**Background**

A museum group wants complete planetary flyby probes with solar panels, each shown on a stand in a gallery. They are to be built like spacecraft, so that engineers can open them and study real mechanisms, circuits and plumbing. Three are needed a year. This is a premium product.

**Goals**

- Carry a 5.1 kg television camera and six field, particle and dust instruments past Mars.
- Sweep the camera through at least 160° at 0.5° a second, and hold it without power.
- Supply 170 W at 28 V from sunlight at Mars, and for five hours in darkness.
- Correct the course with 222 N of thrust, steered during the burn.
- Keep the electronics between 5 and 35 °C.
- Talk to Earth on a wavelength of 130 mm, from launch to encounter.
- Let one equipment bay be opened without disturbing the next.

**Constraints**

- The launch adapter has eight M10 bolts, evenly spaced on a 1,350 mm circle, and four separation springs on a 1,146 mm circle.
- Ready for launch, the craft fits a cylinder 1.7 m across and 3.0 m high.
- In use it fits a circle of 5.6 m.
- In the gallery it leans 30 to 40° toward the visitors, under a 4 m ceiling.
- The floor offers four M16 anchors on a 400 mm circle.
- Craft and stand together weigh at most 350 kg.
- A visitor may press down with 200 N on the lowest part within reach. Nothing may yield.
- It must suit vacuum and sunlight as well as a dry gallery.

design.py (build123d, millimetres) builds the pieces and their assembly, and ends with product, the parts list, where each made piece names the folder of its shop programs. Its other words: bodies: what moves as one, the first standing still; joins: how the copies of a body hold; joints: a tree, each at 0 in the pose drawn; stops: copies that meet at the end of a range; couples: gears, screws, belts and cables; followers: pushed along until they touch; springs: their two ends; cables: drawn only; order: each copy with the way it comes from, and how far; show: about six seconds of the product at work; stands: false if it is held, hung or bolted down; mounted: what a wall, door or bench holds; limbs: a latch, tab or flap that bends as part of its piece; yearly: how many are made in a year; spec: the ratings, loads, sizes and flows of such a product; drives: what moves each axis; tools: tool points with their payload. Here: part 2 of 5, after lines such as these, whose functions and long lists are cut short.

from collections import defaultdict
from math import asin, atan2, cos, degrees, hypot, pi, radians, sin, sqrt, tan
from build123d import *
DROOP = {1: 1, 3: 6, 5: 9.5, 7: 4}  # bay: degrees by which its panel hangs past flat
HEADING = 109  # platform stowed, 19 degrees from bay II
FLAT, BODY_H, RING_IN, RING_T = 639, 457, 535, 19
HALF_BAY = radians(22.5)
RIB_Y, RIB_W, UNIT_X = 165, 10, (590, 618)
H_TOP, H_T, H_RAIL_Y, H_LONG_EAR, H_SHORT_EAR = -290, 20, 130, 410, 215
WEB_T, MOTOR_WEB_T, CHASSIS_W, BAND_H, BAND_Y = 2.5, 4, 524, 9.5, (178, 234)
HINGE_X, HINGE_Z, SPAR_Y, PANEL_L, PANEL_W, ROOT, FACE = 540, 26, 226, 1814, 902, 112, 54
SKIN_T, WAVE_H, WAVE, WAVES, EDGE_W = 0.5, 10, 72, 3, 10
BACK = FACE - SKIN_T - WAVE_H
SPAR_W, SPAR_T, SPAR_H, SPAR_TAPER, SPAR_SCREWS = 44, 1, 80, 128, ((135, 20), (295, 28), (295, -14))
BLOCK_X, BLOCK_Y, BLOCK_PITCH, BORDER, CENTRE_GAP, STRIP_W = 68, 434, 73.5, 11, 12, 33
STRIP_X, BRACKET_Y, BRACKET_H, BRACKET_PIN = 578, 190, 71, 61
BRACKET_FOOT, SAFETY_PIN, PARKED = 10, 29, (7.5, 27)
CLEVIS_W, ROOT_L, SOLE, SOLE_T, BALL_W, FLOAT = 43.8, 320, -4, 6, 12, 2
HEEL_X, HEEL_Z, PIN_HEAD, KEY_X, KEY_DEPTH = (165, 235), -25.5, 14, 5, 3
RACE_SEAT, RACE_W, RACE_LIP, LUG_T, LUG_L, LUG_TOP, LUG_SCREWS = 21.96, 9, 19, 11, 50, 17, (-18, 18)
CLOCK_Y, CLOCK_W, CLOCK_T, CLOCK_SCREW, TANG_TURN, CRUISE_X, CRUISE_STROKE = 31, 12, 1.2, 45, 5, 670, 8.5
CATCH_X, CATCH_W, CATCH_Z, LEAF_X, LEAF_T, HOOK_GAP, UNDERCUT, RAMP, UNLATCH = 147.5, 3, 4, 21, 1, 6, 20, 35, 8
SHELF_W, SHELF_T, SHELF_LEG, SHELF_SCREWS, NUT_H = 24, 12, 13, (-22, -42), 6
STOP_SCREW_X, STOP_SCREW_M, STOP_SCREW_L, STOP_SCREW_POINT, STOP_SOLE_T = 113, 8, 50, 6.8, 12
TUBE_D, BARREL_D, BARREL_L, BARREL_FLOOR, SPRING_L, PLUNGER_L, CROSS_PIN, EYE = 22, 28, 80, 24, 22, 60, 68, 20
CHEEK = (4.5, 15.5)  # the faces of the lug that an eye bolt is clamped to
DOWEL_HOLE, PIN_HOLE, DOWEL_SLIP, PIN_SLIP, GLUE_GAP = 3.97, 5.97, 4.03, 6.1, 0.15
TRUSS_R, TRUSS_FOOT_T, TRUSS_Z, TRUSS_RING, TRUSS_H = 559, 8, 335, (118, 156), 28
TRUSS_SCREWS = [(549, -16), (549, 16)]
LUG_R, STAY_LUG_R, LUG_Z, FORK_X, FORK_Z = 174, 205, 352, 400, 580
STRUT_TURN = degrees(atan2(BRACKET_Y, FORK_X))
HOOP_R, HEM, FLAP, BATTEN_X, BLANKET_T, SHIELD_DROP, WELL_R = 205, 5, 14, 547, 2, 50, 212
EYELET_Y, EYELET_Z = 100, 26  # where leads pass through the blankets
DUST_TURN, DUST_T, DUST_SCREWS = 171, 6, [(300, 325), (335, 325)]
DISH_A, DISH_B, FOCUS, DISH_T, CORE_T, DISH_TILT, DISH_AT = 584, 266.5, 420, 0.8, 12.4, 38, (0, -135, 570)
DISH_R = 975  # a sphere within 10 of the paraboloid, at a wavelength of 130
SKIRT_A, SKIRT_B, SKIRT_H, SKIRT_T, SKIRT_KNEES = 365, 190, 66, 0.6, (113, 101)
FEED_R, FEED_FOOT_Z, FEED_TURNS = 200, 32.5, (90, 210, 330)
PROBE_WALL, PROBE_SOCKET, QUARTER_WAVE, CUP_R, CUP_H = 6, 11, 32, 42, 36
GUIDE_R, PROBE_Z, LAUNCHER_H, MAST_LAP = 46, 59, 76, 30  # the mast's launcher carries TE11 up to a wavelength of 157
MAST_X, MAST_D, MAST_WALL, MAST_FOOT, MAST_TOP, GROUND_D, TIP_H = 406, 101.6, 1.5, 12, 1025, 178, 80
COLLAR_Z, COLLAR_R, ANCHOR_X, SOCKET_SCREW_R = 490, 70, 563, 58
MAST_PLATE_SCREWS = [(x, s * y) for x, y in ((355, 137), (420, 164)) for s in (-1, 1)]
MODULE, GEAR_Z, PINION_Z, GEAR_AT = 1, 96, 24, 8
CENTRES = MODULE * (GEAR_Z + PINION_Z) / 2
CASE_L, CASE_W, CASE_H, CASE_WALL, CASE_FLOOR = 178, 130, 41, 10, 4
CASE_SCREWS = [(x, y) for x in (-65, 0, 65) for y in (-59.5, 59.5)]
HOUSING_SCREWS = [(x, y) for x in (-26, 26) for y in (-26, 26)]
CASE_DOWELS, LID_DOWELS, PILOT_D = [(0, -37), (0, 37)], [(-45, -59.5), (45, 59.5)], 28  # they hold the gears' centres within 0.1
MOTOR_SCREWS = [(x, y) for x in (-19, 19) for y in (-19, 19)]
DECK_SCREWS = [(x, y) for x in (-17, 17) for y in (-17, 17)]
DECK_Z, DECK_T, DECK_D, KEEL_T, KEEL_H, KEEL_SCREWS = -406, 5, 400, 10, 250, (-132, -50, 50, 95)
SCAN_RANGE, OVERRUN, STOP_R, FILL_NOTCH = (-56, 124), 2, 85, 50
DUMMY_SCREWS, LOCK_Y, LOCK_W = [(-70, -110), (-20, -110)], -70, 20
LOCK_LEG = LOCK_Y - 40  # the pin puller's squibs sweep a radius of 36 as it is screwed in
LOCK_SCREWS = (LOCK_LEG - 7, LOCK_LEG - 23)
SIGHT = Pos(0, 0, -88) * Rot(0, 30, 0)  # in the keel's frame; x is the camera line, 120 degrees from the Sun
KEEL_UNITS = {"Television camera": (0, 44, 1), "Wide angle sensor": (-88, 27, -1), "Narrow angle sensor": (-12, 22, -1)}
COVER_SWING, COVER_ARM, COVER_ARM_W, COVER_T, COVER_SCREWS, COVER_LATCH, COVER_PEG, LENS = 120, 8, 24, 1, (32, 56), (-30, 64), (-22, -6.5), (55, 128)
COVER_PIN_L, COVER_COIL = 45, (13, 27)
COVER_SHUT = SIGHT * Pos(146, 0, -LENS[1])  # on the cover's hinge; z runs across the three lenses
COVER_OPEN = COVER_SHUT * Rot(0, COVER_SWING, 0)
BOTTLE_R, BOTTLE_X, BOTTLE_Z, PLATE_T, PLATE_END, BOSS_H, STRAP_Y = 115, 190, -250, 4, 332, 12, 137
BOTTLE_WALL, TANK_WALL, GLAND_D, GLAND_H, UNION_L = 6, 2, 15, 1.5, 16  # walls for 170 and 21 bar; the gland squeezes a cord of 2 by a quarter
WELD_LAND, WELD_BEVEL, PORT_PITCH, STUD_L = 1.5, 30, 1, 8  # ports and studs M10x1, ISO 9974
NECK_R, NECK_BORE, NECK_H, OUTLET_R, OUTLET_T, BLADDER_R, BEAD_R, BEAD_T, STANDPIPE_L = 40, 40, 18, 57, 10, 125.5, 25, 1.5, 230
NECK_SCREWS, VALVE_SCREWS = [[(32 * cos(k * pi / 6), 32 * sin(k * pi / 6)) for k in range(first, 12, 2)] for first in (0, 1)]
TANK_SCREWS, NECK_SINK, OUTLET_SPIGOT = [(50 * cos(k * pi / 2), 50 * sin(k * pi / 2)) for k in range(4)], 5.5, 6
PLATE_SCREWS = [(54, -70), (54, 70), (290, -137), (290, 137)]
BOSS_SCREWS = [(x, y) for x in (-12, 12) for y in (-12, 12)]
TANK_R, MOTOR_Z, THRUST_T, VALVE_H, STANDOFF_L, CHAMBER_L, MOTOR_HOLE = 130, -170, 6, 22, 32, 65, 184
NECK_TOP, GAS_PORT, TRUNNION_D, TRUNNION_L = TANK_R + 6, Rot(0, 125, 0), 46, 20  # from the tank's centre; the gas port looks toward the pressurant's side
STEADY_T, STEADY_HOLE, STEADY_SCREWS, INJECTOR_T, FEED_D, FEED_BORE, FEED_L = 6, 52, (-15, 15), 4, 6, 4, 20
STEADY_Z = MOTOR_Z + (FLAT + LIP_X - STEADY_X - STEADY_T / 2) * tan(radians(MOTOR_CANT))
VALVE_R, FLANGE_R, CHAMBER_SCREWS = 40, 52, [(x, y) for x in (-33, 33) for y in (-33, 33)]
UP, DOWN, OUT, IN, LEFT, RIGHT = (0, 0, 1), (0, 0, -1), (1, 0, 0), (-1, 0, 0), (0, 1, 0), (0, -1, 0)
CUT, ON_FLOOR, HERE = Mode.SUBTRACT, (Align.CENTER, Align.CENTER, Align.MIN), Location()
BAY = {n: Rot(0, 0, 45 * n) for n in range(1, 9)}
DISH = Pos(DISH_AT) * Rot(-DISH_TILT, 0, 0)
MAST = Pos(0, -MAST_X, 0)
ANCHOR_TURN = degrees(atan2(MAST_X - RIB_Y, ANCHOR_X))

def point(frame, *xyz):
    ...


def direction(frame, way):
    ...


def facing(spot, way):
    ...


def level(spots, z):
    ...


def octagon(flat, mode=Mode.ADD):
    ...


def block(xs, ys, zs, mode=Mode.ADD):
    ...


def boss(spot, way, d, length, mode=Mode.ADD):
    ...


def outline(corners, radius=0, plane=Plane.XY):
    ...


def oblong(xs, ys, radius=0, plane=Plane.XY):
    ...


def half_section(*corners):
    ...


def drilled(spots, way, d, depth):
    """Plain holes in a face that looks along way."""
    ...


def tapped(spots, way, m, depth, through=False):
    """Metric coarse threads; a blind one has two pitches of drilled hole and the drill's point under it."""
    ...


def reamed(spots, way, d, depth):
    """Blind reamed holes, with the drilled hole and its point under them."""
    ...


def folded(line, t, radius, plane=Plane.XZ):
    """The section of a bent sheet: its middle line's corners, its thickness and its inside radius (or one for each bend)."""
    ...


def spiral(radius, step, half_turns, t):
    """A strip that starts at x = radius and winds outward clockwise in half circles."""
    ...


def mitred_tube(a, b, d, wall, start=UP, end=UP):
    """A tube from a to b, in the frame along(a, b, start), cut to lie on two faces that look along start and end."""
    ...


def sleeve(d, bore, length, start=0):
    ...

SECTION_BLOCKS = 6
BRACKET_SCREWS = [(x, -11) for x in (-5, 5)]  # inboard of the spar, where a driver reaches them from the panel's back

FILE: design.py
def root_fitting(gap, side, floor):
    """Its cheeks deepen with the spar's taper and run on 80 past it, so that the webs are backed until the bottom flange carries."""
    with BuildPart() as p:
        with BuildSketch(Plane.XZ):
            with BuildLine():
                FilletPolyline((0, 14), (50, 14), (ROOT, BACK - 2.5), radius=20)
                Polyline((ROOT, BACK - 2.5), (ROOT_L, BACK - 2.5), (ROOT_L, HEEL_Z), (HEEL_X[1], HEEL_Z))
                FilletPolyline((HEEL_X[1], HEEL_Z), (HEEL_X[0], SOLE), (100, SOLE), (0, -14), radius=20)
                ThreePointArc((0, -14), (-14, 0), (0, 14))
            make_face()
        extrude(amount=CLEVIS_W / 2, both=True)
        extrude(oblong((-30, 58), (-gap / 2, gap / 2), 5.5), 60, both=True, mode=CUT)
        extrude(outline([(-16, -gap / 2 - 1.5), (-6, 1 - gap / 2), (-6, gap / 2 - 1), (-16, gap / 2 + 1.5)]), 60, both=True, mode=CUT)  # lead-in
        extrude(oblong((68, ROOT_L - 8), (-16, 16), 9, Plane.XY.offset(max(CATCH_Z, floor))), 60, mode=CUT)
        extrude(oblong((68, CATCH_X - CATCH_W), (-16, 16), 9, Plane.XY.offset(floor)), 60, mode=CUT)
        extrude(oblong((CATCH_X, ROOT_L - 8), (-16, 16), 9), 30, both=True, mode=CUT)  # the latch hooks over the lip at this window's edge
        drilled([(0, CLEVIS_W / 2, 0)], LEFT, 8, CLEVIS_W)
        block((-20, KEY_X + 0.1), (side * (CLEVIS_W / 2 - KEY_DEPTH), side * CLEVIS_W), (-20, 20), CUT)  # the flat on the pin's head bears on this step
        for s in (-1, 1):
            tapped([(x, s * CLEVIS_W / 2, z) for x, z in SPAR_SCREWS], (0, s, 0), 4, 8, through=True)
    return p.part


def make_root_fitting():  # close on its ball, it locates the panel
    return root_fitting(BALL_W + 0.12, -1, SOLE + SOLE_T)


def make_floating_fitting():  # its pin slides in the ball, and takes up the error in the spars' spacing
    with BuildPart() as p:
        add(root_fitting(BALL_W + 2 * FLOAT, 1, SOLE + STOP_SOLE_T))
        tapped([(STOP_SCREW_X, 0, SOLE)], DOWN, STOP_SCREW_M, STOP_SOLE_T, through=True)
    return p.part


def make_hinge_lug():
    """A screw on each side of the bearing shares the uplift: 2.5 kN with 200 N on the panel's tip."""
    with BuildPart() as p:
        with BuildSketch(Plane.XZ) as side:
            add(oblong((-LUG_L / 2, LUG_L / 2), (-HINGE_Z, LUG_TOP)))
            fillet(side.vertices().group_by(Axis.Y)[-1], 2)
        extrude(amount=LUG_T / 2, both=True)
        drilled([(0, LUG_T / 2, 0)], LEFT, RACE_LIP, LUG_T)
        drilled([(0, LUG_T / 2, 0)], LEFT, RACE_SEAT, (LUG_T + RACE_W) / 2)  # press fit of the spherical bearing, 22 S7, against a shoulder
        chamfer(p.faces().sort_by(Axis.Y)[-1].inner_wires()[0].edges(), 0.5)
        drilled([(x, 0, LUG_TOP) for x in LUG_SCREWS], UP, 5.5, LUG_TOP + HINGE_Z)
    return p.part


PIN_GRIP, PIN_THREAD, PIN_SLIT, SLIT_FLOOR, PIN_TOP, WASHER_T = CLEVIS_W - KEY_DEPTH + 0.3, 11, 2.5, 6, 19, 2


def make_hinge_pin():
    """A shoulder bolt: the nut draws its washer onto the shoulder, 0.3 clear of the cheek. The flat on the head passes the clock spring's torque to the panel."""
    r, tip = PIN_HEAD / 2, -PIN_GRIP - PIN_THREAD
    with BuildPart() as p:
        revolve(half_section((0, PIN_TOP), (r - 0.5, PIN_TOP), (r, PIN_TOP - 0.5), (r, 0), (3.985, 0), (3.985, 0.5 - PIN_GRIP), (3.7, -PIN_GRIP), (2.5, -PIN_GRIP),
                             (2.5, tip + 0.6), (1.9, tip), (0, tip)), Axis.Z)
        block((KEY_X, PIN_HEAD), (-r, r), (0, KEY_DEPTH + 1), CUT)
        block((-PIN_HEAD, PIN_HEAD), (-PIN_SLIT / 2, PIN_SLIT / 2), (SLIT_FLOOR, PIN_TOP), CUT)  # the spring's tang cocks in it
    return p.part


def make_clock_spring():
    """Opens a weightless panel and latches it from rest: of its 1.5 N m, damper spring, latch and switch take 1.1 at most.
    On the ground, a panel is moved only with its weight on a sling."""
    t = CLOCK_T
    with BuildPart() as p:
        with BuildSketch(Plane.XZ):
            add(spiral(8, 1, 16, t))
            add(oblong((-PIN_HEAD / 2, 8 + t / 3), (-t / 2, t / 2)), rotation=-TANG_TURN)
            add(folded([(24, 0), (24, t / 2 - HINGE_Z), (CLOCK_SCREW + 7, t / 2 - HINGE_Z)], t, 5, Plane.XY))
        extrude(amount=CLOCK_W / 2, both=True)
        drilled([(CLOCK_SCREW, 0, -HINGE_Z)], DOWN, 4.5, t)
    return p.part


def make_cell_section():
    """Blocks of 21 strings of 7 cells, 10 x 20, under cover glass, on two bus strips. Two sections in series give 45 V."""
    ridges = [((k + share) * BLOCK_Y / 21 - BLOCK_Y / 2, z) for k in range(21) for share, z in ((0, 0.8), (0.1, 1), (0.9, 1))]
    with BuildPart() as p:
        for k in range(SECTION_BLOCKS):
            extrude(outline([(-BLOCK_Y / 2, 0), *ridges, (BLOCK_Y / 2, 0.8), (BLOCK_Y / 2, 0)], plane=Plane.YZ.offset(k * BLOCK_PITCH)), BLOCK_X / 2, both=True)
        for s in (-1, 1):
            block((0, (SECTION_BLOCKS - 1) * BLOCK_PITCH), (s * (BLOCK_Y / 2 - 3), s * BLOCK_Y / 2), (0, 0.3))
    return p.part


def make_panel_bracket():
    """To stow a panel, its brackets are taken off and locked in their forks while all is open; the panel is then folded and screwed to them from outside."""
    with BuildPart() as p:
        with BuildSketch(Plane.YZ) as side:
            add(oblong((-20, 12), (0, BRACKET_FOOT)))
            Rectangle(8, BRACKET_H, align=(Align.CENTER, Align.MIN))
            fillet(side.vertices().filter_by(lambda v: abs(v.X) < 5 and abs(v.Y - BRACKET_FOOT) < 1), 3.2)
            chamfer(side.vertices().group_by(Axis.Y)[-1], 1)
        extrude(amount=10, both=True)
        tapped(level(BRACKET_SCREWS, 0), DOWN, 4, BRACKET_FOOT, through=True)
        drilled([(0, 4, z) for z in (BRACKET_PIN, SAFETY_PIN)], LEFT, 6.5, 8)
    return p.part


def make_bracket_insert():
    with BuildPart() as p:
        extrude(oblong((-10, 10), (-20, 20), 3), WAVE_H)
        drilled(level(BRACKET_SCREWS, WAVE_H), UP, 4.5, WAVE_H)
    return p.part


# ---------------------------------------------------------------- dampers

# Each plunger shears a film of silicone damping grease, 0.05 thick and 200 Pa s: 6.5 N for each mm a second. A strut's plunger slides 3.
PLUNGER_D, SPIGOT_D, PLUNGER_AT = TUBE_D - 2.1, TUBE_D - 2 - 2 * GLUE_GAP, BARREL_FLOOR + SPRING_L
TUBE_AT = EYE + BARREL_L + 6
PULLER_X, PULLER_Z = HINGE_X - FACE - BRACKET_PIN - FORK_X, HINGE_Z + STRIP_X - FORK_Z
SAFETY_X, FORK_FLOOR = HINGE_X - FACE - SAFETY_PIN - FORK_X, HINGE_X - FACE - BRACKET_H - FORK_X
STRUT_ENDS = (point(Rot(0, 0, STRUT_TURN), LUG_R, 0, LUG_Z), Vector(FORK_X, BRACKET_Y, FORK_Z))
STAYS = [(point(MAST * Rot(0, 0, ANCHOR_TURN), COLLAR_R, 0, COLLAR_Z), Vector(ANCHOR_X, -RIB_Y, HINGE_Z)),
         (point(MAST, 0, COLLAR_R, COLLAR_Z), Vector(0, -STAY_LUG_R, LUG_Z))]


def barrel(m, nose, depth):
    r, bore = BARREL_D / 2, TUBE_D / 2 - 1
    with BuildPart() as p:
        revolve(half_section((0, 0), (r - nose, 0), (r, nose), (r, BARREL_L - 1), (r - 1, BARREL_L), (bore + 0.5, BARREL_L), (bore, BARREL_L - 0.5),
                             (bore, BARREL_FLOOR), (0, BARREL_FLOOR)), Axis.Z)
        tapped([(0, 0, 0)], DOWN, m, depth)
        drilled([(0, r, CROSS_PIN)], LEFT, DOWEL_HOLE, BARREL_D)
        drilled([(-r, 0, BARREL_FLOOR + 6)], IN, 2, 6)  # vents the spring's room
    return p.part


def make_damper_barrel():
    return barrel(8, 5, 13)


def make_cruise_barrel():
    return barrel(12, 2, 15)


def make_damper_plunger():
    """Its collar stops the bonded tube, and keeps the grease off the glue. The strut is clocked by the eye bolt's lock nut."""
    r, spigot, step = PLUNGER_D / 2, SPIGOT_D / 2, TUBE_AT - EYE - PLUNGER_AT
    with BuildPart() as p:
        revolve(half_section((0, 0), (r - 0.5, 0), (r, 0.5), (r, step - 2), (TUBE_D / 2, step - 2), (TUBE_D / 2, step), (spigot, step),
                             (spigot, PLUNGER_L - 0.5), (spigot - 0.5, PLUNGER_L), (0, PLUNGER_L)), Axis.Z)
        drilled([(0, r, CROSS_PIN - PLUNGER_AT + 1.5)], LEFT, 7, PLUNGER_D)  # the spring holds it out against the cross pin
    return p.part


def make_cruise_plunger():
    r = PLUNGER_D / 2
    with BuildPart() as p:
        Cylinder(r, PLUNGER_L - r, align=ON_FLOOR)
        chamfer(p.edges().filter_by(GeomType.CIRCLE).sort_by(Axis.Z)[0], 0.5)
        with Locations((0, 0, PLUNGER_L - r)):
            Sphere(r, arc_size1=0, align=ON_FLOOR)
        drilled([(0, r, CROSS_PIN - PLUNGER_AT - CRUISE_STROKE / 2)], LEFT, 4 + CRUISE_STROKE, PLUNGER_D)  # on the ground the panel's weight holds it down on the cross pin
    return p.part


def make_damper_spring():
    return sleeve(18, 13, SPRING_L)


def make_cruise_spring():  # 1.2 N a mm, and 1.2 N with the plunger out
    return sleeve(18, 15.2, SPRING_L)


def make_damper_plug():
    with BuildPart() as p:
        revolve(half_section((0, 0), (8, 0), (TUBE_D / 2, 3), (TUBE_D / 2, 5), (SPIGOT_D / 2, 5), (SPIGOT_D / 2, 21.5), (SPIGOT_D / 2 - 0.5, 22), (0, 22)), Axis.Z)
        tapped([(0, 0, 0)], DOWN, 8, 13)
    return p.part


def make_launch_strut():
    a, b = STRUT_ENDS
    axis = (a - b).normalized()
    return mitred_tube(b, a - axis * TUBE_AT, TUBE_D, 1, OUT, axis)


def stay(a, b):
    return sleeve(TUBE_D, TUBE_D - 2, (b - a).length - TUBE_AT - EYE - 5)


def make_long_stay():
    return stay(*STAYS[0])


def make_short_stay():
    return stay(*STAYS[1])


def make_puller_fork():
    """The puller's pin crosses the gap and enters the far cheek by 7. On the ground a safety screw through the ears backs it up; that screw's axis runs out
    through the slot between two folded panels, for a long driver. While the panel is open the screw is parked in the fork's back."""
    (gap, side), ear, (x, z) = CHEEK, SAFETY_X + 7, PARKED
    with BuildPart() as p:
        with BuildSketch(Plane.XZ) as cheek:
            Polygon((0, -21), (6, -21), (PULLER_X + 15, PULLER_Z - 7), (ear, PULLER_Z - 7), (ear, PULLER_Z + 7), (PULLER_X + 11, PULLER_Z + 11), (0, PULLER_Z + 11), align=None)
            corners = cheek.vertices().filter_by(lambda v: not PULLER_X < v.X < SAFETY_X)
            fillet(cheek.vertices().filter_by(lambda v: PULLER_X < v.X < SAFETY_X), 8)
            fillet(corners, 2)
        extrude(amount=side, both=True)
        block((FORK_FLOOR, ear), (-gap, gap), (-30, 50), CUT)  # the stowed panel's bracket stops on the floor
        tapped([(PULLER_X, -side, PULLER_Z)], RIGHT, 10, side, through=True)
        drilled([(PULLER_X, side, PULLER_Z)], LEFT, PIN_SLIP, side)
        drilled([(SAFETY_X, -side, PULLER_Z)], RIGHT, 5.5, side)
        tapped([(SAFETY_X, side, PULLER_Z)], LEFT, 5, side, through=True)
        drilled([(x, side, z)], LEFT, 5.5, side + gap)
        tapped([(x, -side, z)], RIGHT, 5, side, through=True)
    return p.part


def make_left_puller_fork():
    with BuildPart() as p:
        mirror(make_puller_fork(), about=Plane.XZ)
    return p.part


def make_cruise_shelf():
    reach, leg, low = CRUISE_X - FLAT, WEB_T + SHELF_LEG, SHELF_SCREWS[1] - 10
    tip = reach + SHELF_W / 2
    with BuildPart() as p:
        with BuildSketch(Plane.XZ):
            with BuildLine():
                Polyline((tip, -SHELF_T), (tip, 0), (WEB_T, 0), (WEB_T, low), (leg, low))
                FilletPolyline((leg, low), (leg, -SHELF_T), (tip, -SHELF_T), radius=4.2)
            make_face()
        extrude(amount=SHELF_W / 2, both=True)
        drilled([(WEB_T, 0, z) for z in SHELF_SCREWS], IN, 5.5, SHELF_LEG)
        drilled([(reach, 0, 0)], UP, 13, SHELF_T)
    return p.part


def make_latch_leaf():
    """An undercut hook under a ramp; a finger pulls it back. It snaps over the lip at 1.4 to 3.5 of the damper's stroke, by the panel's droop,
    and from then on keeps the panel on the damper."""
    t, slope = LEAF_T, tan(radians(UNDERCUT))
    lip = CATCH_X - CATCH_W - (CRUISE_X - HINGE_X)
    knee = PLUNGER_AT + PLUNGER_L + CATCH_Z - SOLE + HOOK_GAP + t / 2 + (LEAF_X - lip) * slope
    nose = Vector(LEAF_X - 21, knee - 21 * slope)
    with BuildPart() as p:
        extrude(folded([(10, -t / 2), (LEAF_X, -t / 2), (LEAF_X, knee), nose, nose + Vector(19, 19 / tan(radians(RAMP)))], t, 4 * t), 6.5, both=True)
        extrude(oblong((-11, 14), (-11, 11), 4), -t)
        extrude(oblong((-7.5, 7.5), (-6.5, 6.5), 6.4), -t, mode=CUT)  # slotted, to set the hook over its lip
    return p.part


# ---------------------------------------------------------------- truss and blankets

TRUSS_ENDS = [(Vector(512, s * 14, TRUSS_FOOT_T), point(Rot(0, 0, s * 32), sum(TRUSS_RING) / 2, 0, TRUSS_Z)) for s in (-1, 1)]
LUGS = [(Rot(0, 0, 45 * n + s * STRUT_TURN), LUG_R, s) for n in DROOP for s in (-1, 1)] + [(BAY[6], STAY_LUG_R, -1)]  # turn, reach, side


def make_truss_foot():
    with BuildPart() as p:
        extrude(oblong((490, TRUSS_R), (-31, 31), 5), TRUSS_FOOT_T)
        drilled(level(TRUSS_SCREWS, TRUSS_FOOT_T), UP, 5.5, TRUSS_FOOT_T)
        drilled([a for a, _ in TRUSS_ENDS], UP, 9, TRUSS_FOOT_T)  # vents of the tubes
    return p.part


def make_truss_tube():
    return mitred_tube(*TRUSS_ENDS[0], TUBE_D, 1)


def make_truss_ring():
    with BuildPart() as p:
        with BuildSketch() as plan:
            Circle(TRUSS_RING[1])
            for turn, reach, s in LUGS:
                add(turn * oblong((150, reach + 10), [s * y for y in CHEEK]))
            fillet(plan.vertices().filter_by(lambda v: abs(hypot(v.X, v.Y) - TRUSS_RING[1]) < 0.01 and abs(v.Y) > 1), 5.5)
            Circle(TRUSS_RING[0], mode=CUT)
        extrude(amount=TRUSS_H)
        boss((0, 0, 3), UP, 2 * TRUSS_RING[1] - 6, TRUSS_H, CUT)
        for turn, reach, s in LUGS:
            tapped([point(turn, reach, s * CHEEK[0], LUG_Z - TRUSS_Z)], direction(turn, (0, -s, 0)), 8, CHEEK[1] - CHEEK[0], through=True)
    return p.part


def make_blanket_hoop():
    with BuildPart() as p:
        with BuildSketch():
            octagon(HOOP_R)
            Circle(TRUSS_RING[1] + 4, mode=CUT)
        extrude(amount=-2)
    return p.part


def make_dust_bracket():
    root = TRUSS_RING[1]
    with BuildPart() as p:
        extrude(outline([(root, TRUSS_Z), (225, TRUSS_Z), (275, 312), (350, 312), (350, 340), (200, 362), (root, 362)], 3, Plane.XZ), DUST_T)
        tapped([(x, 0, z) for x, z in DUST_SCREWS], LEFT, 4, DUST_T, through=True)
        block((HOOP_R - FLAP - 2, HOOP_R + 6), (-DUST_T, 0), (TRUSS_Z - 1, TRUSS_Z + 4), CUT)  # clears the blanket's flap
    return p.part


SLOPE = Plane(Pos(RING_IN, 0, HEM) * Rot(0, 45, 180))  # a gore's inner face; x runs up from the ring's inner edge
SHIELD_FLAT = RING_IN + HEM - SHIELD_DROP


def gore(top, notch=0):
    """One side of a blanket, at 45 degrees from a hem under a batten up to a flap on the flat at top."""
    half = lambda x: (RING_IN - x / sqrt(2)) * tan(HALF_BAY)
    length, knee, t = (RING_IN - top) * sqrt(2) - 8, RING_IN + HEM + BLANKET_T * tan(HALF_BAY) / 2, BLANKET_T
    side = ([(0, RIB_Y + 13), (notch, RIB_Y + 13)] if notch else []) + [(notch, half(notch)), (length, half(length))]
    rise = RING_IN + HEM - top
    x, z = knee - rise, rise + t / 2
    with BuildPart() as p:
        extrude(outline([(x, -y) for x, y in side] + side[::-1], plane=SLOPE), t)
        extrude(folded([(BATTEN_X + 8, t / 2), (knee, t / 2), (knee - 8, t / 2 + 8)], t, t), RIB_Y + 13, both=True)
        extrude(folded([(x + 10, z - 10), (x, z), (x - FLAP, z)], t, t), half(length) - 12, both=True)
        drilled([(BATTEN_X, s * RIB_Y, t) for s in (-1, 1)], UP, 3.4, t)
        boss((RING_IN + HEM - EYELET_Z, EYELET_Y, EYELET_Z), SLOPE.z_dir, 16, t, CUT)
    return p.part


def make_upper_gore():
    return gore(HOOP_R, notch=45)


def make_mast_gore():
    with BuildPart() as p:
        add(gore(HOOP_R, notch=45))
        with BuildSketch(SLOPE), Locations(((RING_IN - MAST_X) * sqrt(2) + 1, 0)):
            Ellipse(76, 53)
        extrude(amount=BLANKET_T, mode=CUT)
        extrude(oblong(((RING_IN - HOOP_R) * sqrt(2) - 6, 500), (-20, 20), plane=SLOPE), FLAP, both=True, mode=CUT)  # clears the stay's lug
        block((0, MAST_X), (-0.5, 0.5), (0, LUG_Z), CUT)  # a laced slit, to come off with the mast in place
    return p.part


def make_lower_gore():
    return gore(SHIELD_FLAT, notch=30)


def make_blanket_patch():
    with BuildPart() as p:
        extrude(oblong((8, 54), (-37, 37), 2), BLANKET_T)
    return p.part


def make_lower_blanket():
    with BuildPart() as p:
        with BuildSketch():
            octagon(SHIELD_FLAT)
            octagon(WELL_R, CUT)
        extrude(amount=BLANKET_T)
    return p.part


def make_well_rim():
    with BuildPart() as p:
        with BuildSketch():
            octagon(WELL_R + 30)
            octagon(WELL_R, CUT)
        extrude(amount=-1)
        drilled([point(turn, WELL_R + 10, y, 0) for turn in BAY.values() for y in (-60, 0, 60)], UP, 2, 1)  # vents
    return p.part


def make_blanket_batten():
    with BuildPart() as p:
        extrude(oblong((-5, 7), (-RIB_Y - 10, RIB_Y + 10), 3), 1.5)
        drilled([(0, s * RIB_Y, 1.5) for s in (-1, 1)], UP, 3.4, 1.5)
    return p.part


PEDESTAL_H, PEDESTAL_T, PEDESTAL_X, PEDESTAL_TOP = 110, 3, 633, (574, 596)


def make_sensor_pedestal():
    t = PEDESTAL_T
    x, top = PEDESTAL_X - t / 2, PEDESTAL_H - t / 2
    with BuildPart() as p:
        extrude(folded([(580, t / 2), (x, t / 2), (x, 55), (610, top), (564, top)], t, 3.5), 38, both=True)
        drilled([(x, 0, t) for x in UNIT_X], UP, 4.5, t)
        tapped([(sum(PEDESTAL_TOP) / 2, s * 28, PEDESTAL_H) for s in (-1, 1)], UP, 3, t, through=True)
        drilled([(UNIT_X[0], 0, PEDESTAL_H)], UP, 14, t)  # for the lead, and the driver
        with Locations(Plane(origin=(UNIT_X[1], 0, 87), x_dir=(610 - x, 0, top - 55), z_dir=(top - 55, 0, x - 610))):
            Box(24, 12, 8, mode=CUT)  # way in for the driver
        tapped([(PEDESTAL_X, s * 28, 30) for s in (-1, 1)], OUT, 3, t, through=True)
    return p.part


# ---------------------------------------------------------------- dish

SKIN_DROP = CORE_T + DISH_T
SKIRT_LINE = [(SKIRT_A, 0.1), (SKIRT_A, SKIRT_KNEES[1]), (SKIRT_KNEES[0], SKIRT_B), (-SKIRT_KNEES[0], SKIRT_B), (-SKIRT_A, SKIRT_KNEES[1]), (-SKIRT_A, 0.1)]
FEED_FEET = [point(Rot(0, 0, turn), FEED_R, 0, FEED_FOOT_Z) for turn in FEED_TURNS]
DISH_HOLES = FEED_FEET + [Vector(0, FEED_R - 40, FEED_FOOT_Z)]  # the feed's feet, and its cable
FEED_ENDS = (Vector(FEED_R, 0, FEED_FOOT_Z), Vector(CUP_R + 15, 0, FOCUS + QUARTER_WAVE))
CLIP_T, CLIP_SCREWS = 6, (-21, 21)


def skirt_seat(a, b, share, z):
    """A frame in the middle plane of the skirt's flat from a to b: z outward, y up."""
    a, b = Vector(*a, z), Vector(*b, z)
    return Location(Plane(origin=a + (b - a) * share, x_dir=b - a, z_dir=(b - a).cross(Vector(UP))))


SEATS = [skirt_seat(*SKIRT_LINE[1:3], 0.56, -24), skirt_seat(*SKIRT_LINE[2:4], 0.5, -38), skirt_seat(*SKIRT_LINE[3:5], 0.44, -24)]
NEAR_CLIPS = [DISH * Rot(0, 0, 180) * seat * Rot(0, 180, 0) * Pos(0, 0, SKIRT_T / 2) for seat in SEATS[::2]]
CLIPS = NEAR_CLIPS + [DISH * SEATS[1] * Pos(0, 0, SKIRT_T / 2)]
DISH_STRUTS = [(point(Rot(0, 0, turn), 127, 0, TRUSS_Z + 3), point(CLIPS[k], x, 0, CLIP_T), direction(CLIPS[k], UP))
               for turn, k, x in ((215, 0, 7.5), (262, 0, -7.5), (325, 1, -7.5), (278, 1, 7.5), (65, 2, -7.5), (115, 2, 7.5))]


def bowl(upper, lower):
    """The layer between two copies of the reflecting face, each moved (along its normal, along its axis)."""
    with BuildPart() as p:
        for (depth, drop), mode in ((lower, Mode.ADD), (upper, CUT)):
            with Locations((0, 0, DISH_R - drop)):
                Sphere(DISH_R + depth, rotation=(90, 0, 90), mode=mode)
            block((-DISH_A - 9, DISH_A + 9), (-DISH_B - 9, DISH_B + 9), (-100, 250), Mode.INTERSECT)
    return p.part


def dish_layer(upper, lower):
    with BuildPart() as p:
        with BuildSketch(Plane.XY.offset(-30)):
            Ellipse(DISH_A, DISH_B)
        extrude(amount=260)
        add(bowl(upper, lower), mode=Mode.INTERSECT)
        drilled(DISH_HOLES, UP, 14, 70)
    return p.part


def make_dish_skin():
    return dish_layer((0, 0), (DISH_T, 0))


def make_dish_core():
    return dish_layer((DISH_T + 0.08, 0), (-0.08, SKIN_DROP))


def make_dish_skirt():
    with BuildPart() as p:
        extrude(folded(SKIRT_LINE, SKIRT_T, [125, 450, 450, 125], Plane.XY), 100, both=True)
        add(bowl((DISH_T + 0.1, SKIN_DROP), (DISH_T, SKIN_DROP + SKIRT_H)), mode=Mode.INTERSECT)
        for seat in SEATS:
            drilled([point(seat, x, 0, 1) for x in CLIP_SCREWS], direction(seat, UP), 4.5, 2)
    return p.part


def make_dish_clip():
    with BuildPart() as p:
        extrude(oblong((-27, 27), (-12, 12), 3), CLIP_T)
        tapped([(x, 0, CLIP_T) for x in CLIP_SCREWS], UP, 4, CLIP_T, through=True)
    return p.part


def dish_strut(k):
    a, b, normal = DISH_STRUTS[k]
    return mitred_tube(a, b, 12, 1.5, UP, normal)


def make_left_outer_strut():
    return dish_strut(0)


def make_left_inner_strut():
    return dish_strut(1)


def make_right_outer_strut():
    return dish_strut(2)


def make_right_inner_strut():
    return dish_strut(3)


def make_right_rear_strut():
    return dish_strut(4)


def make_left_rear_strut():
    return dish_strut(5)


def make_feed_foot():
    with BuildPart() as p:
        revolve(half_section((1.6, 0), (12.5, 0), (13, -0.5), (13, -8.5), (6.9, -8.5), (6.9, -29.5), (6.4, -30), (1.6, -30)), Axis.Z)
    return p.part


def make_feed_strut():
    return mitred_tube(*FEED_ENDS, 18, 1)


def make_feed_cup():
    """Its floor reflects, a quarter wave behind the turnstile in the focus."""
    rim = CUP_R + 28
    with BuildPart() as p:
        revolve(half_section((0, PROBE_WALL), (20, PROBE_WALL), (rim, 2.5), (rim, 0), (CUP_R + 2, 0), (CUP_R + 2, -CUP_H), (CUP_R, -CUP_H), (CUP_R, 0), (0, 0)), Axis.Z)
        tapped([(0, 0, PROBE_WALL)], UP, 8, PROBE_WALL, through=True)
    return p.part


# ---------------------------------------------------------------- mast

SOCKET_SCREWS = [(x * SOCKET_SCREW_R / sqrt(2), y * SOCKET_SCREW_R / sqrt(2)) for x in (-1, 1) for y in (-1, 1)]
SADDLE_H, SADDLE_X, SADDLE_SCREW_Y = 38, 62, 38


def make_mast_plate():
    with BuildPart() as p:
        extrude(outline([(338, -139), (434, -178), (476, -50), (476, 50), (434, 178), (338, 139)], 5), MAST_FOOT / 2)
        drilled(level(MAST_PLATE_SCREWS, MAST_FOOT / 2), UP, 4.5, MAST_FOOT / 2)
        drilled([(MAST_X - 10 * abs(s), s * 105, MAST_FOOT / 2) for s in (-1, 0, 1)], UP, 60, MAST_FOOT / 2)
        tapped([(MAST_X + x, y, MAST_FOOT / 2) for x, y in SOCKET_SCREWS], UP, 4, MAST_FOOT / 2, through=True)
    return p.part


def make_mast_socket():
    """The waveguide's launcher: the probe stands across it, a quarter of the guide's wavelength over the floor."""
    r, flange, top = MAST_D / 2 - MAST_WALL - GLUE_GAP, MAST_FOOT / 2, LAUNCHER_H + MAST_LAP
    with BuildPart() as p:
        revolve(half_section((0, 0), (65.5, 0), (66, 0.5), (66, flange), (MAST_D / 2, flange), (MAST_D / 2, LAUNCHER_H), (r, LAUNCHER_H), (r, top - 1), (r - 1, top),
                             (GUIDE_R, top), (GUIDE_R, flange), (0, flange)), Axis.Z)
        tapped([(0, MAST_D / 2, flange + PROBE_Z)], LEFT, 6, PROBE_WALL, through=True)
        drilled(level(SOCKET_SCREWS, 0), DOWN, 4.5, flange)
    return p.part


def make_mast():
    return sleeve(MAST_D, MAST_D - 2 * MAST_WALL, MAST_TOP - MAST_FOOT / 2 - LAUNCHER_H)


def make_mast_collar():
    with BuildPart() as p:
        with BuildSketch() as plan:
            Circle(55)
            for turn in (ANCHOR_TURN, 90):
                add(Rot(0, 0, turn) * oblong((45, COLLAR_R + 9), (-CHEEK[1], -CHEEK[0])))
            fillet(plan.vertices().filter_by(lambda v: abs(hypot(v.X, v.Y) - 55) < 0.01 and abs(v.Y) > 1), 5.2)
            Circle(MAST_D / 2 + GLUE_GAP, mode=CUT)
        extrude(amount=14, both=True)
        for turn in (ANCHOR_TURN, 90):
            tapped([point(Rot(0, 0, turn), COLLAR_R, -CHEEK[0], 0)], direction(Rot(0, 0, turn), LEFT), 8, CHEEK[1] - CHEEK[0], through=True)
    return p.part


def make_stay_anchor():
    turn = Rot(0, 0, ANCHOR_TURN)
    with BuildPart() as p:
        extrude(oblong((-7, UNIT_X[1] - ANCHOR_X + 8), (-22, 8), 4), 8)
        extrude(turn * oblong((-9, 9), (-CHEEK[1], -CHEEK[0]), 2), HINGE_Z + 9)
        drilled([(x - ANCHOR_X, 0, 8) for x in UNIT_X], UP, 4.5, 8)
        tapped([point(turn, 0, -CHEEK[0], HINGE_Z)], direction(turn, LEFT), 8, CHEEK[1] - CHEEK[0], through=True)
    return p.part


def make_mast_saddle():
    with BuildPart() as p:
        with BuildSketch():
            with BuildLine():
                FilletPolyline((0, -55), (SADDLE_X, -55), (SADDLE_X, 55), (0, 55), radius=6)
                ThreePointArc((0, 55), (-55, 0), (0, -55))
            make_face()
            Circle(MAST_D / 2 + GLUE_GAP, mode=CUT)
        extrude(amount=SADDLE_H / 2, both=True)
        tapped([(SADDLE_X, s * SADDLE_SCREW_Y, 0) for s in (-1, 1)], OUT, 4, 10)
    return p.part


def make_sun_shade():
    with BuildPart() as p:
        with BuildSketch():
            add(outline([(-62, -62), (62, -62), (62, 170), (-150, 170), (-150, 60)], 20))
            Circle(MAST_D / 2 + 0.3, mode=CUT)
        extrude(amount=1)
    return p.part


def make_ground_plane():
    with BuildPart() as p:
        with BuildSketch():
            Circle(GROUND_D / 2)
            Rectangle(90, 14, mode=CUT)
            Rectangle(14, 90, mode=CUT)
        extrude(amount=2)
    return p.part


def make_tip_fin():
    with BuildPart() as p:
        extrude(folded([(50, 9), (9, 9), (9, 50)], 1.5, 3, Plane.XY), TIP_H, dir=UP)
        for plane in (Plane.XZ, Plane.YZ):
            extrude(outline([(50, 25), (51, 25), (51, TIP_H), (24, TIP_H)], plane=plane), 12, both=True, mode=CUT)
    return p.part


# ---------------------------------------------------------------- scan platform

SEAT_W, FLANGE_T, SPIGOT_L, JOURNAL_D = 12, 10, 26, 25.01  # 6005 bearings, 25 x 47 x 12, on k5 journals
TORQUE_TOP, TORQUE_LOW, CROSS_AT = -RING_T - SEAT_W, H_TOP + SEAT_W - 1, 16  # the upper bearing locates; the lower stands 1 off its shoulder
STUB_D, STUB_L = 23.99, 30  # the lower journal's end is ground to g6 for the tube's 24 H7, so that the platform can't rock on the cross pins
GEAR_H, LID_Z, LID_T, DOWEL_DEPTH = 22, CASE_H, 4, 9
GASKET_T, REBATE, LAND = 1, 0.8, 1.2  # the lid seats on the land round the rebate and squeezes the gasket by a fifth


def make_bearing_housing():
    r = 28 - GLUE_GAP
    with BuildPart() as p:
        revolve(half_section((24, 0), (44.5, 0), (45, 0.5), (45, FLANGE_T), (r, FLANGE_T), (r, FLANGE_T + SPIGOT_L - 1), (r - 1, FLANGE_T + SPIGOT_L),
                             (21.5, FLANGE_T + SPIGOT_L), (21.5, SEAT_W), (23.495, SEAT_W), (23.495, 0.5)), Axis.Z)  # seat 47 K7
        tapped(level(HOUSING_SCREWS, 0), DOWN, 5, FLANGE_T, through=True)
        drilled(level(CASE_DOWELS, 0), DOWN, DOWEL_HOLE, FLANGE_T)
    return p.part


def make_support_tube():
    return sleeve(60, 56, -RING_T - H_TOP - 2 * FLANGE_T)

def make_torque_tube():
    length = TORQUE_TOP - TORQUE_LOW
    with BuildPart() as p:
        add(sleeve(30, 23.6, length))
        for z, way in ((0, DOWN), (length, UP)):
            drilled([(0, 0, z)], way, 24, 32)  # reamed for the journals
        drilled([(0, 15, CROSS_AT), (0, 15, length - CROSS_AT)], LEFT, DOWEL_HOLE, 30)
    return p.part


JOURNAL_THREAD = (GEAR_AT + GEAR_H - 1, GEAR_AT + GEAR_H + 8)


def make_upper_journal():
    low, (start, top) = TORQUE_TOP - 30, JOURNAL_THREAD
    with BuildPart() as p:
        revolve(half_section((7, low), (11.4, low), (11.95, low + 0.55), (11.95, TORQUE_TOP), (JOURNAL_D / 2, TORQUE_TOP), (JOURNAL_D / 2, -RING_T), (12.48, 1 - RING_T),
                             (12.48, start - 0.5), (12, start), (10, start), (10, top - 0.7), (9.3, top), (7, top)), Axis.Z)
        extrude(oblong((-4, 4), (GEAR_AT + 1, GEAR_AT + 19), 3.99, Plane.YZ.offset(8.5)), 5, mode=CUT)  # key DIN 6885 8 x 7
        drilled([(0, 13, TORQUE_TOP - CROSS_AT)], LEFT, DOWEL_HOLE, 26)
    return p.part


def make_lower_journal():
    top, shoulder, r = TORQUE_LOW + STUB_L, TORQUE_LOW - SEAT_W, JOURNAL_D / 2
    with BuildPart() as p:
        revolve(half_section((7, DECK_Z), (31.5, DECK_Z), (32, DECK_Z + 0.5), (32, DECK_Z + 8), (17, DECK_Z + 8), (15, DECK_Z + 10), (15, shoulder), (r, shoulder),
                             (r, TORQUE_LOW - 0.7), (STUB_D / 2, TORQUE_LOW - 0.15), (STUB_D / 2, top - 1), (STUB_D / 2 - 1, top), (7, top)), Axis.Z)
        tapped(level(DECK_SCREWS, DECK_Z), DOWN, 5, 8, through=True)
        drilled([(0, 13, TORQUE_LOW + CROSS_AT)], LEFT, DOWEL_HOLE, 26)
    return p.part


def make_bearing_keeper():  # between the upper bearing's outer ring and the actuator's case
    length = RING_T - 0.1
    with BuildPart() as p:
        revolve(half_section((21, 0), (24.2, 0), (24.7, 0.5), (24.7, length - 0.5), (24.2, length), (21, length)), Axis.Z)
    return p.part


def make_gear_spacer():
    length = GEAR_AT + RING_T
    with BuildPart() as p:
        revolve(half_section((13, 0), (15.5, 0), (15.5, length), (13, length), (12.6, length - 0.4), (12.6, 0.4)), Axis.Z)
    return p.part


BACKLASH = 0.08


def gear_outline(teeth):
    """Involute teeth at 20 degrees, the first on +x."""
    pitch = MODULE * teeth / 2
    base, root, tip = pitch * cos(radians(20)), pitch - 1.25 * MODULE, pitch + MODULE
    involute = lambda r: sqrt(max(r * r / base / base - 1, 0)) - atan2(sqrt(max(r * r - base * base, 0)), base)
    half = lambda r: (pi * MODULE / 2 - BACKLASH) / 2 / pitch + involute(pitch) - involute(r)
    at = lambda r, angle: Vector(r * cos(angle), r * sin(angle))
    edges, foot = [], max(base, root + 0.2)
    for k in range(teeth):
        a, b = 2 * pi * k / teeth, 2 * pi * (k + 1) / teeth
        gap = [at(foot, a + half(foot)), at(root, a + half(root)), at(root, b - half(root)), at(foot, b - half(foot))]
        edges += [Edge.make_three_point_arc(*[at(r, a - half(r)) for r in (foot, pitch, tip)]), Edge.make_line(at(tip, a - half(tip)), at(tip, a + half(tip))),
                  Edge.make_three_point_arc(*[at(r, a + half(r)) for r in (tip, pitch, foot)]), *map(Edge.make_line, gap, gap[1:])]
    return Face(Wire(edges))


GEAR_FACE, PINION_FACE, PINION_HUB, KEYWAY_W, KEYWAY_TO = 8, 10, 10, 8.08, 15.8


def make_scan_gear():
    with BuildPart() as p:
        extrude(Pos(0, 0, GEAR_H - GEAR_FACE) * gear_outline(GEAR_Z), GEAR_FACE)
        Cylinder(21, GEAR_H, align=ON_FLOOR)
        drilled([(0, 0, GEAR_H)], UP, 25, GEAR_H)
        block((0, KEYWAY_TO), (-KEYWAY_W / 2, KEYWAY_W / 2), (0, GEAR_H), CUT)  # DIN 6885, 8 D10
    return p.part


def make_scan_pinion():
    with BuildPart() as p:
        extrude(gear_outline(PINION_Z), PINION_FACE)
        Cylinder(9, PINION_FACE + PINION_HUB, align=ON_FLOOR)
        drilled([(0, 0, 0)], DOWN, 6, PINION_FACE + PINION_HUB)
        tapped([(0, 9, PINION_FACE + PINION_HUB / 2)], LEFT, 5, 9, through=True)
    return p.part


def case_plan(inset=0, z=0):
    return oblong((inset - CASE_L / 2, CASE_L / 2 - inset), (inset - CASE_W / 2, CASE_W / 2 - inset), 20 - inset, Plane.XY.offset(z))


def make_actuator_case():
    with BuildPart() as p:
        extrude(case_plan(), CASE_H)
        extrude(case_plan(CASE_WALL, CASE_FLOOR), CASE_H, mode=CUT)
        extrude(case_plan(LAND, CASE_H - REBATE), REBATE, mode=CUT)
        drilled([(0, 0, CASE_FLOOR)], UP, 32, CASE_FLOOR)
        drilled(level(HOUSING_SCREWS, CASE_FLOOR), UP, 5.5, CASE_FLOOR)
        tapped(level(CASE_SCREWS, CASE_H), UP, 3, 8)
        drilled(level(CASE_DOWELS, CASE_FLOOR), UP, DOWEL_SLIP, CASE_FLOOR)
        reamed(level(LID_DOWELS, CASE_H), UP, DOWEL_HOLE, DOWEL_DEPTH)
    return p.part


def make_actuator_gasket():
    with BuildPart() as p:
        extrude(case_plan(LAND + 0.6), GASKET_T)
        extrude(case_plan(CASE_WALL), GASKET_T, mode=CUT)
        drilled(level(CASE_SCREWS, 0), DOWN, 3.4, GASKET_T)
        drilled(level(LID_DOWELS, 0), DOWN, 4.2, GASKET_T)
    return p.part


def make_actuator_lid():
    with BuildPart() as p:
        extrude(case_plan(), LID_T)
        drilled(level(CASE_SCREWS, LID_T), UP, 3.4, LID_T)
        drilled([(s * CENTRES, 0, LID_T) for s in (-1, 1)], UP, PILOT_D + 0.04, LID_T)  # pilots of motor and potentiometer; the pinions pass
        drilled(level(LID_DOWELS, LID_T), UP, DOWEL_SLIP, LID_T)
        drilled([(0, 0, LID_T)], UP, 14, LID_T)
        tapped([(s * CENTRES + x, y, LID_T) for s in (-1, 1) for x, y in MOTOR_SCREWS], UP, 3, LID_T, through=True)
    return p.part


LOCK_DROP = H_TOP - H_T - DECK_Z - 3
# Two pins in the deck meet the lock bracket's sides just outside the range, inside the potentiometer's 270 degrees
SCAN_STOPS = [end + s * OVERRUN for end, s in zip(SCAN_RANGE, (-1, 1))]
STOP_PINS = [point(Rot(0, 0, -HEADING - end - s * degrees(asin((LOCK_W / 2 + 3) / STOP_R))), 0, -STOP_R, 0) for end, s in zip(SCAN_STOPS, (-1, 1))]


def make_lock_bracket():
    with BuildPart() as p:
        with BuildSketch(Plane.YZ):
            with BuildLine():
                Polyline((LOCK_LEG, 0), (LOCK_LEG - 30, 0), (LOCK_LEG - 30, -20), (LOCK_LEG - 12, -LOCK_DROP), (LOCK_Y + 11, -LOCK_DROP), (LOCK_Y + 11, 11.5 - LOCK_DROP))
                FilletPolyline((LOCK_Y + 11, 11.5 - LOCK_DROP), (LOCK_LEG, 11.5 - LOCK_DROP), (LOCK_LEG, 0), radius=7)
            make_face()
        extrude(amount=LOCK_W / 2, both=True)
        tapped([(0, y, 0) for y in LOCK_SCREWS], UP, 5, 12)
        tapped([(0, LOCK_Y, -LOCK_DROP)], DOWN, 10, 11.5, through=True)
    return p.part


def make_platform_deck():
    with BuildPart() as p:
        boss((0, 0, 0), DOWN, DECK_D, DECK_T)
        drilled(level(DECK_SCREWS + DUMMY_SCREWS + [(x, 0) for x in KEEL_SCREWS], 0), UP, 5.5, DECK_T)
        drilled([(0, 0, 0)], UP, 14, DECK_T)
        drilled([point(Rot(0, 0, -HEADING), 0, LOCK_Y, 0)], UP, 6.5, DECK_T)  # takes the launch lock's pin
        drilled(STOP_PINS, UP, PIN_HOLE, DECK_T)
        for n in (4, 8):  # stowed, a notch lies under each fill valve, for the charging hose
            extrude(Rot(0, 0, -HEADING) * BAY[n] * oblong((BOTTLE_X - FILL_NOTCH / 2, DECK_D), (-FILL_NOTCH / 2, FILL_NOTCH / 2), 20), -DECK_T, mode=CUT)
    return p.part


def keel_screws(name):
    z, reach, side = KEEL_UNITS[name]
    return [point(SIGHT, 20 - 30 * side, side * KEEL_T / 2, z + s * reach) for s in (-1, 1)]


def make_platform_keel():
    """Its nose is the cover's hinge lug, with a stop face for the arm on each side."""
    a = COVER_ARM
    nose = [point(COVER_SHUT, x, 0, z) for x, z in ((-a, 109), (-a, 9), (9, 9), (9, -8))] + [point(COVER_OPEN, x, 0, z) for x, z in ((a, 8), (a, 20), (20, 20))]
    with BuildPart() as p:
        edge = [(-142, 0), (-22, 0), (-22, -30), (22, -30), (22, 0), (110, 0), *[(v.X, v.Z) for v in nose], (-40, -KEEL_H), (-142, -60)]
        extrude(outline(edge, 2, Plane.XZ), KEEL_T / 2, both=True)
        tapped([(x, 0, 0) for x in KEEL_SCREWS], UP, 5, 11)
        for (x, z), d in (((0, 0), PIN_HOLE), (COVER_PEG, DOWEL_HOLE)):
            drilled([point(COVER_SHUT, x, KEEL_T / 2, z)], LEFT, d, KEEL_T)
        tapped([point(COVER_SHUT, COVER_LATCH[0], KEEL_T / 2, COVER_LATCH[1])], LEFT, 10, KEEL_T, through=True)
        for name, (_, _, side) in KEEL_UNITS.items():
            tapped(keel_screws(name), (0, side, 0), 4, KEEL_T, through=True)
    return p.part


def make_cover_arm():
    """A fork on the keel's nose, with an eye for the pin puller that keeps the cover shut until the planet is near."""
    a, half, (x, z) = COVER_ARM, COVER_ARM_W / 2, COVER_LATCH
    with BuildPart() as p:
        extrude(outline([(-a, -a), (a, -a), (a, z + 10), (x - 8, z + 10), (x - 8, z - 10), (-a, z - 10)], 5.5, Plane.XZ), half, both=True)
        block((x - 9, -a), (-KEEL_T / 2 - 2, half), (a, z + 11), CUT)
        block((-a, a), (-KEEL_T / 2 - 0.4, KEEL_T / 2 + 0.4), (-a, 2 * a), CUT)
        drilled([(0, half, 0)], LEFT, PIN_SLIP, COVER_ARM_W)
        drilled([(x, half, z)], LEFT, 6.5, COVER_ARM_W)
        tapped([(a, 0, z) for z in COVER_SCREWS], OUT, 4, 9)
    return p.part


def make_science_cover():
    with BuildPart() as p:
        extrude(outline([(-56, 21), (40, 21), (98, 90), (98, 170), (-20, 170), (-56, 130)], 10, Plane.YZ.offset(COVER_ARM)), COVER_T)
        extrude(oblong((-56, -COVER_ARM_W / 2 - 1), (12, 40), 5, Plane.YZ.offset(COVER_ARM)), COVER_T)  # over the wide angle sensor's rim
        drilled([(COVER_ARM, 0, z) for z in COVER_SCREWS], IN, 4.5, COVER_T)
        drilled([(COVER_ARM, *LENS)], IN, 52, COVER_T)
    return p.part


def make_cover_cup():  # a dark room in front of the telescope
    with BuildPart() as p:
        revolve(half_section((26.5, 0), (38, 0), (38, 1.5), (28, 1.5), (28, 34), (26, 36), (0, 36), (0, 33), (26.5, 33)), Axis.Z)
    return p.part


def make_cover_spring():
    """Drawn with the cover open: one leg lies on the peg, the other on the cover's back."""
    near, far = COVER_COIL
    back, tip = Rot(0, -COVER_SWING, 0), Vector(COVER_ARM - 0.5 - 4, 0, 34)
    with BuildPart() as p:
        add(facing((0, near - 0.6, 0), LEFT) * sleeve(9.1, 6.9, far - near + 1.2))
        boss(point(back, 0, near, -4), direction(back, IN), 1, 27)
        boss((4, far, 0), tip, 1, tip.length)
    return p.part


def make_dummy_instrument():
    with BuildPart() as p:
        extrude(oblong((-90, 0), (-110, 0), 6, Plane.XZ.offset(90)), 40)
        extrude(oblong((-82, -8), (-102, -22), 9, Plane.XZ.offset(90)), 32, mode=CUT)
        tapped(level(DUMMY_SCREWS, 0), UP, 5, 11)
    return p.part


# ---------------------------------------------------------------- gas and propulsion

def hemisphere(r, wall, hole=10):
    with BuildPart() as p:
        with BuildSketch(Plane.XZ):
            Circle(r)
            Circle(r - wall, mode=CUT)
            add(oblong((hole, r), (-r, 0)), mode=Mode.INTERSECT)
        revolve(axis=Axis.Z)
    return p.part


def make_bottle_half():
    """The rim is bevelled down to a land, so that the seam is welded right through."""
    land = BOTTLE_R - BOTTLE_WALL + WELD_LAND
    with BuildPart() as p:
        add(hemisphere(BOTTLE_R, BOTTLE_WALL))
        revolve(half_section((land, 0), (land + BOTTLE_WALL, -BOTTLE_WALL * tan(radians(WELD_BEVEL))), (land + BOTTLE_WALL, 0)), Axis.Z, mode=CUT)
    return p.part


def make_tank_half():
    with BuildPart() as p:
        add(hemisphere(TANK_R, TANK_WALL))
        drilled([point(GAS_PORT, 0, 0, TANK_R)], direction(GAS_PORT, UP), 20, 2 * TANK_WALL)
    return p.part


def make_outlet_half():
    return hemisphere(TANK_R, TANK_WALL, NECK_R)


BEAD_Z = NECK_TOP - 0.8 * BEAD_T  # the cover seats on the neck, and squeezes the bladder's flange by a fifth


def make_tank_neck():
    r, low, seat = NECK_BORE / 2, NECK_TOP - NECK_H, sqrt(TANK_R ** 2 - NECK_R ** 2)
    with BuildPart() as p:
        revolve(half_section((r + 2, low), (NECK_R - 2, low), (NECK_R - 0.2, low + 2), (NECK_R - 0.2, seat), (NECK_R + 2, seat), (NECK_R + 2, NECK_TOP - 0.5), (NECK_R + 1.5, NECK_TOP),
                             (BEAD_R + 2, NECK_TOP), (BEAD_R + 2, BEAD_Z), (r + 0.5, BEAD_Z), (r, BEAD_Z - 0.5), (r, low + 2)), Axis.Z)
        tapped(level(NECK_SCREWS, NECK_TOP), UP, 5, 12.5)
    return p.part


def make_bladder():
    """Holds the hydrazine; the nitrogen round it presses it onto the standpipe. It goes in folded, through the neck of the welded tank."""
    r, shoulder = NECK_BORE / 2, NECK_TOP - NECK_H
    with BuildPart() as p:
        with BuildSketch(Plane.XZ):
            for wall, mode in ((0, Mode.ADD), (1, CUT)):
                with BuildSketch(mode=Mode.PRIVATE) as room:
                    Circle(BLADDER_R - wall)
                    add(oblong((0, TANK_R), (-TANK_R, shoulder - wall)), mode=Mode.INTERSECT)
                    add(oblong((0, r - wall), (0, BEAD_Z + BEAD_T)))
                add(room.sketch, mode=mode)
            add(oblong((r - 1, BEAD_R), (BEAD_Z, BEAD_Z + BEAD_T)))
        revolve(axis=Axis.Z)
    return p.part


def make_outlet_cover():
    """Sunk screws close the tank, others hold the valve on the O-ring in the turned face, and the rim is screwed to the thrust plate: each joint opens alone."""
    r, spigot = OUTLET_R, NECK_BORE / 2 - 1
    with BuildPart() as p:
        revolve(half_section((3, -OUTLET_SPIGOT), (spigot - 1, -OUTLET_SPIGOT), (spigot, 1 - OUTLET_SPIGOT), (spigot, 0), (r, 0), (r, OUTLET_T - 0.5),
                             (r - 0.5, OUTLET_T), (3, OUTLET_T)), Axis.Z)
        drilled([(0, 0, OUTLET_T)], UP, GLAND_D, GLAND_H)
        drilled(level(NECK_SCREWS + CHAMBER_SCREWS, OUTLET_T), UP, 5.5, OUTLET_T)  # the outer four clear the tips of the chamber's screws
        drilled(level(NECK_SCREWS, OUTLET_T), UP, 9.5, NECK_SINK)
        tapped(level(VALVE_SCREWS + TANK_SCREWS, OUTLET_T), UP, 5, OUTLET_T, through=True)
    return p.part


def make_standpipe():
    with BuildPart() as p:
        add(sleeve(10, 6, STANDPIPE_L))
        drilled([(5, 0, z) for z in range(15, STANDPIPE_L, 40)], OUT, 2.5, 10)
    return p.part


def make_tank_steady():
    """Takes the tank's trunnion in a rubber bush as bay II slides home, so that the tank is held at both poles."""
    foot = H_TOP - H_T - STEADY_Z
    with BuildPart() as p:
        extrude(outline([(-25, foot), (25, foot), (42, 0), (25, 42), (-25, 42), (-42, 0)], 6, Plane.YZ), STEADY_T)
        drilled([(0, 0, 0)], IN, STEADY_HOLE, STEADY_T)
        drilled([(0, y, foot + H_T / 2) for y in STEADY_SCREWS], IN, 5.5, STEADY_T)
    return p.part


def make_tank_trunnion():
    """Closes the inner pole. No pipe passes the steady, so the module is piped, tested and filled on the bench."""
    r = TRUNNION_D / 2
    with BuildPart() as p:
        revolve(half_section((0, -4), (9.3, -4), (9.8, -3.5), (9.8, -0.4), (r, -0.4), (r, TRUNNION_L - 7), (r - 4, TRUNNION_L), (0, TRUNNION_L)), Axis.Z)
    return p.part


def make_tank_boss():
    with BuildPart() as p:
        revolve(half_section((0, -4), (9.3, -4), (9.8, -3.5), (9.8, -0.4), (23, -0.4), (23, BOSS_H - 0.5), (22.5, BOSS_H), (0, BOSS_H)), Axis.Z)
        tapped([(0, 0, BOSS_H)], UP, 10, BOSS_H + 4, through=True)  # port ISO 9974-1 M10x1; the stud's seal bears on the flat face
        tapped(level(BOSS_SCREWS, BOSS_H), UP, 4, 8)
    return p.part


def make_bottle_plate():
    with BuildPart() as p:
        extrude(oblong((47, 318), (-146, 146), 6), PLATE_T)
        extrude(folded([(310, PLATE_T / 2), (PLATE_END - PLATE_T / 2, PLATE_T / 2), (PLATE_END - PLATE_T / 2, 70)], PLATE_T, 5), 50, both=True)
        drilled([(BOTTLE_X, 0, PLATE_T)], UP, 2 * sqrt(BOTTLE_R ** 2 - (BOTTLE_Z - H_TOP - PLATE_T) ** 2), PLATE_T)  # the strap holds the bottle down on this rim
        drilled(level(PLATE_SCREWS + [(BOTTLE_X, -STRAP_Y), (BOTTLE_X, STRAP_Y)], PLATE_T), UP, 4.5, PLATE_T)
        tapped([(PLATE_END, s * 36, 42) for s in (-1, 1)], OUT, 4, PLATE_T, through=True)
    return p.part
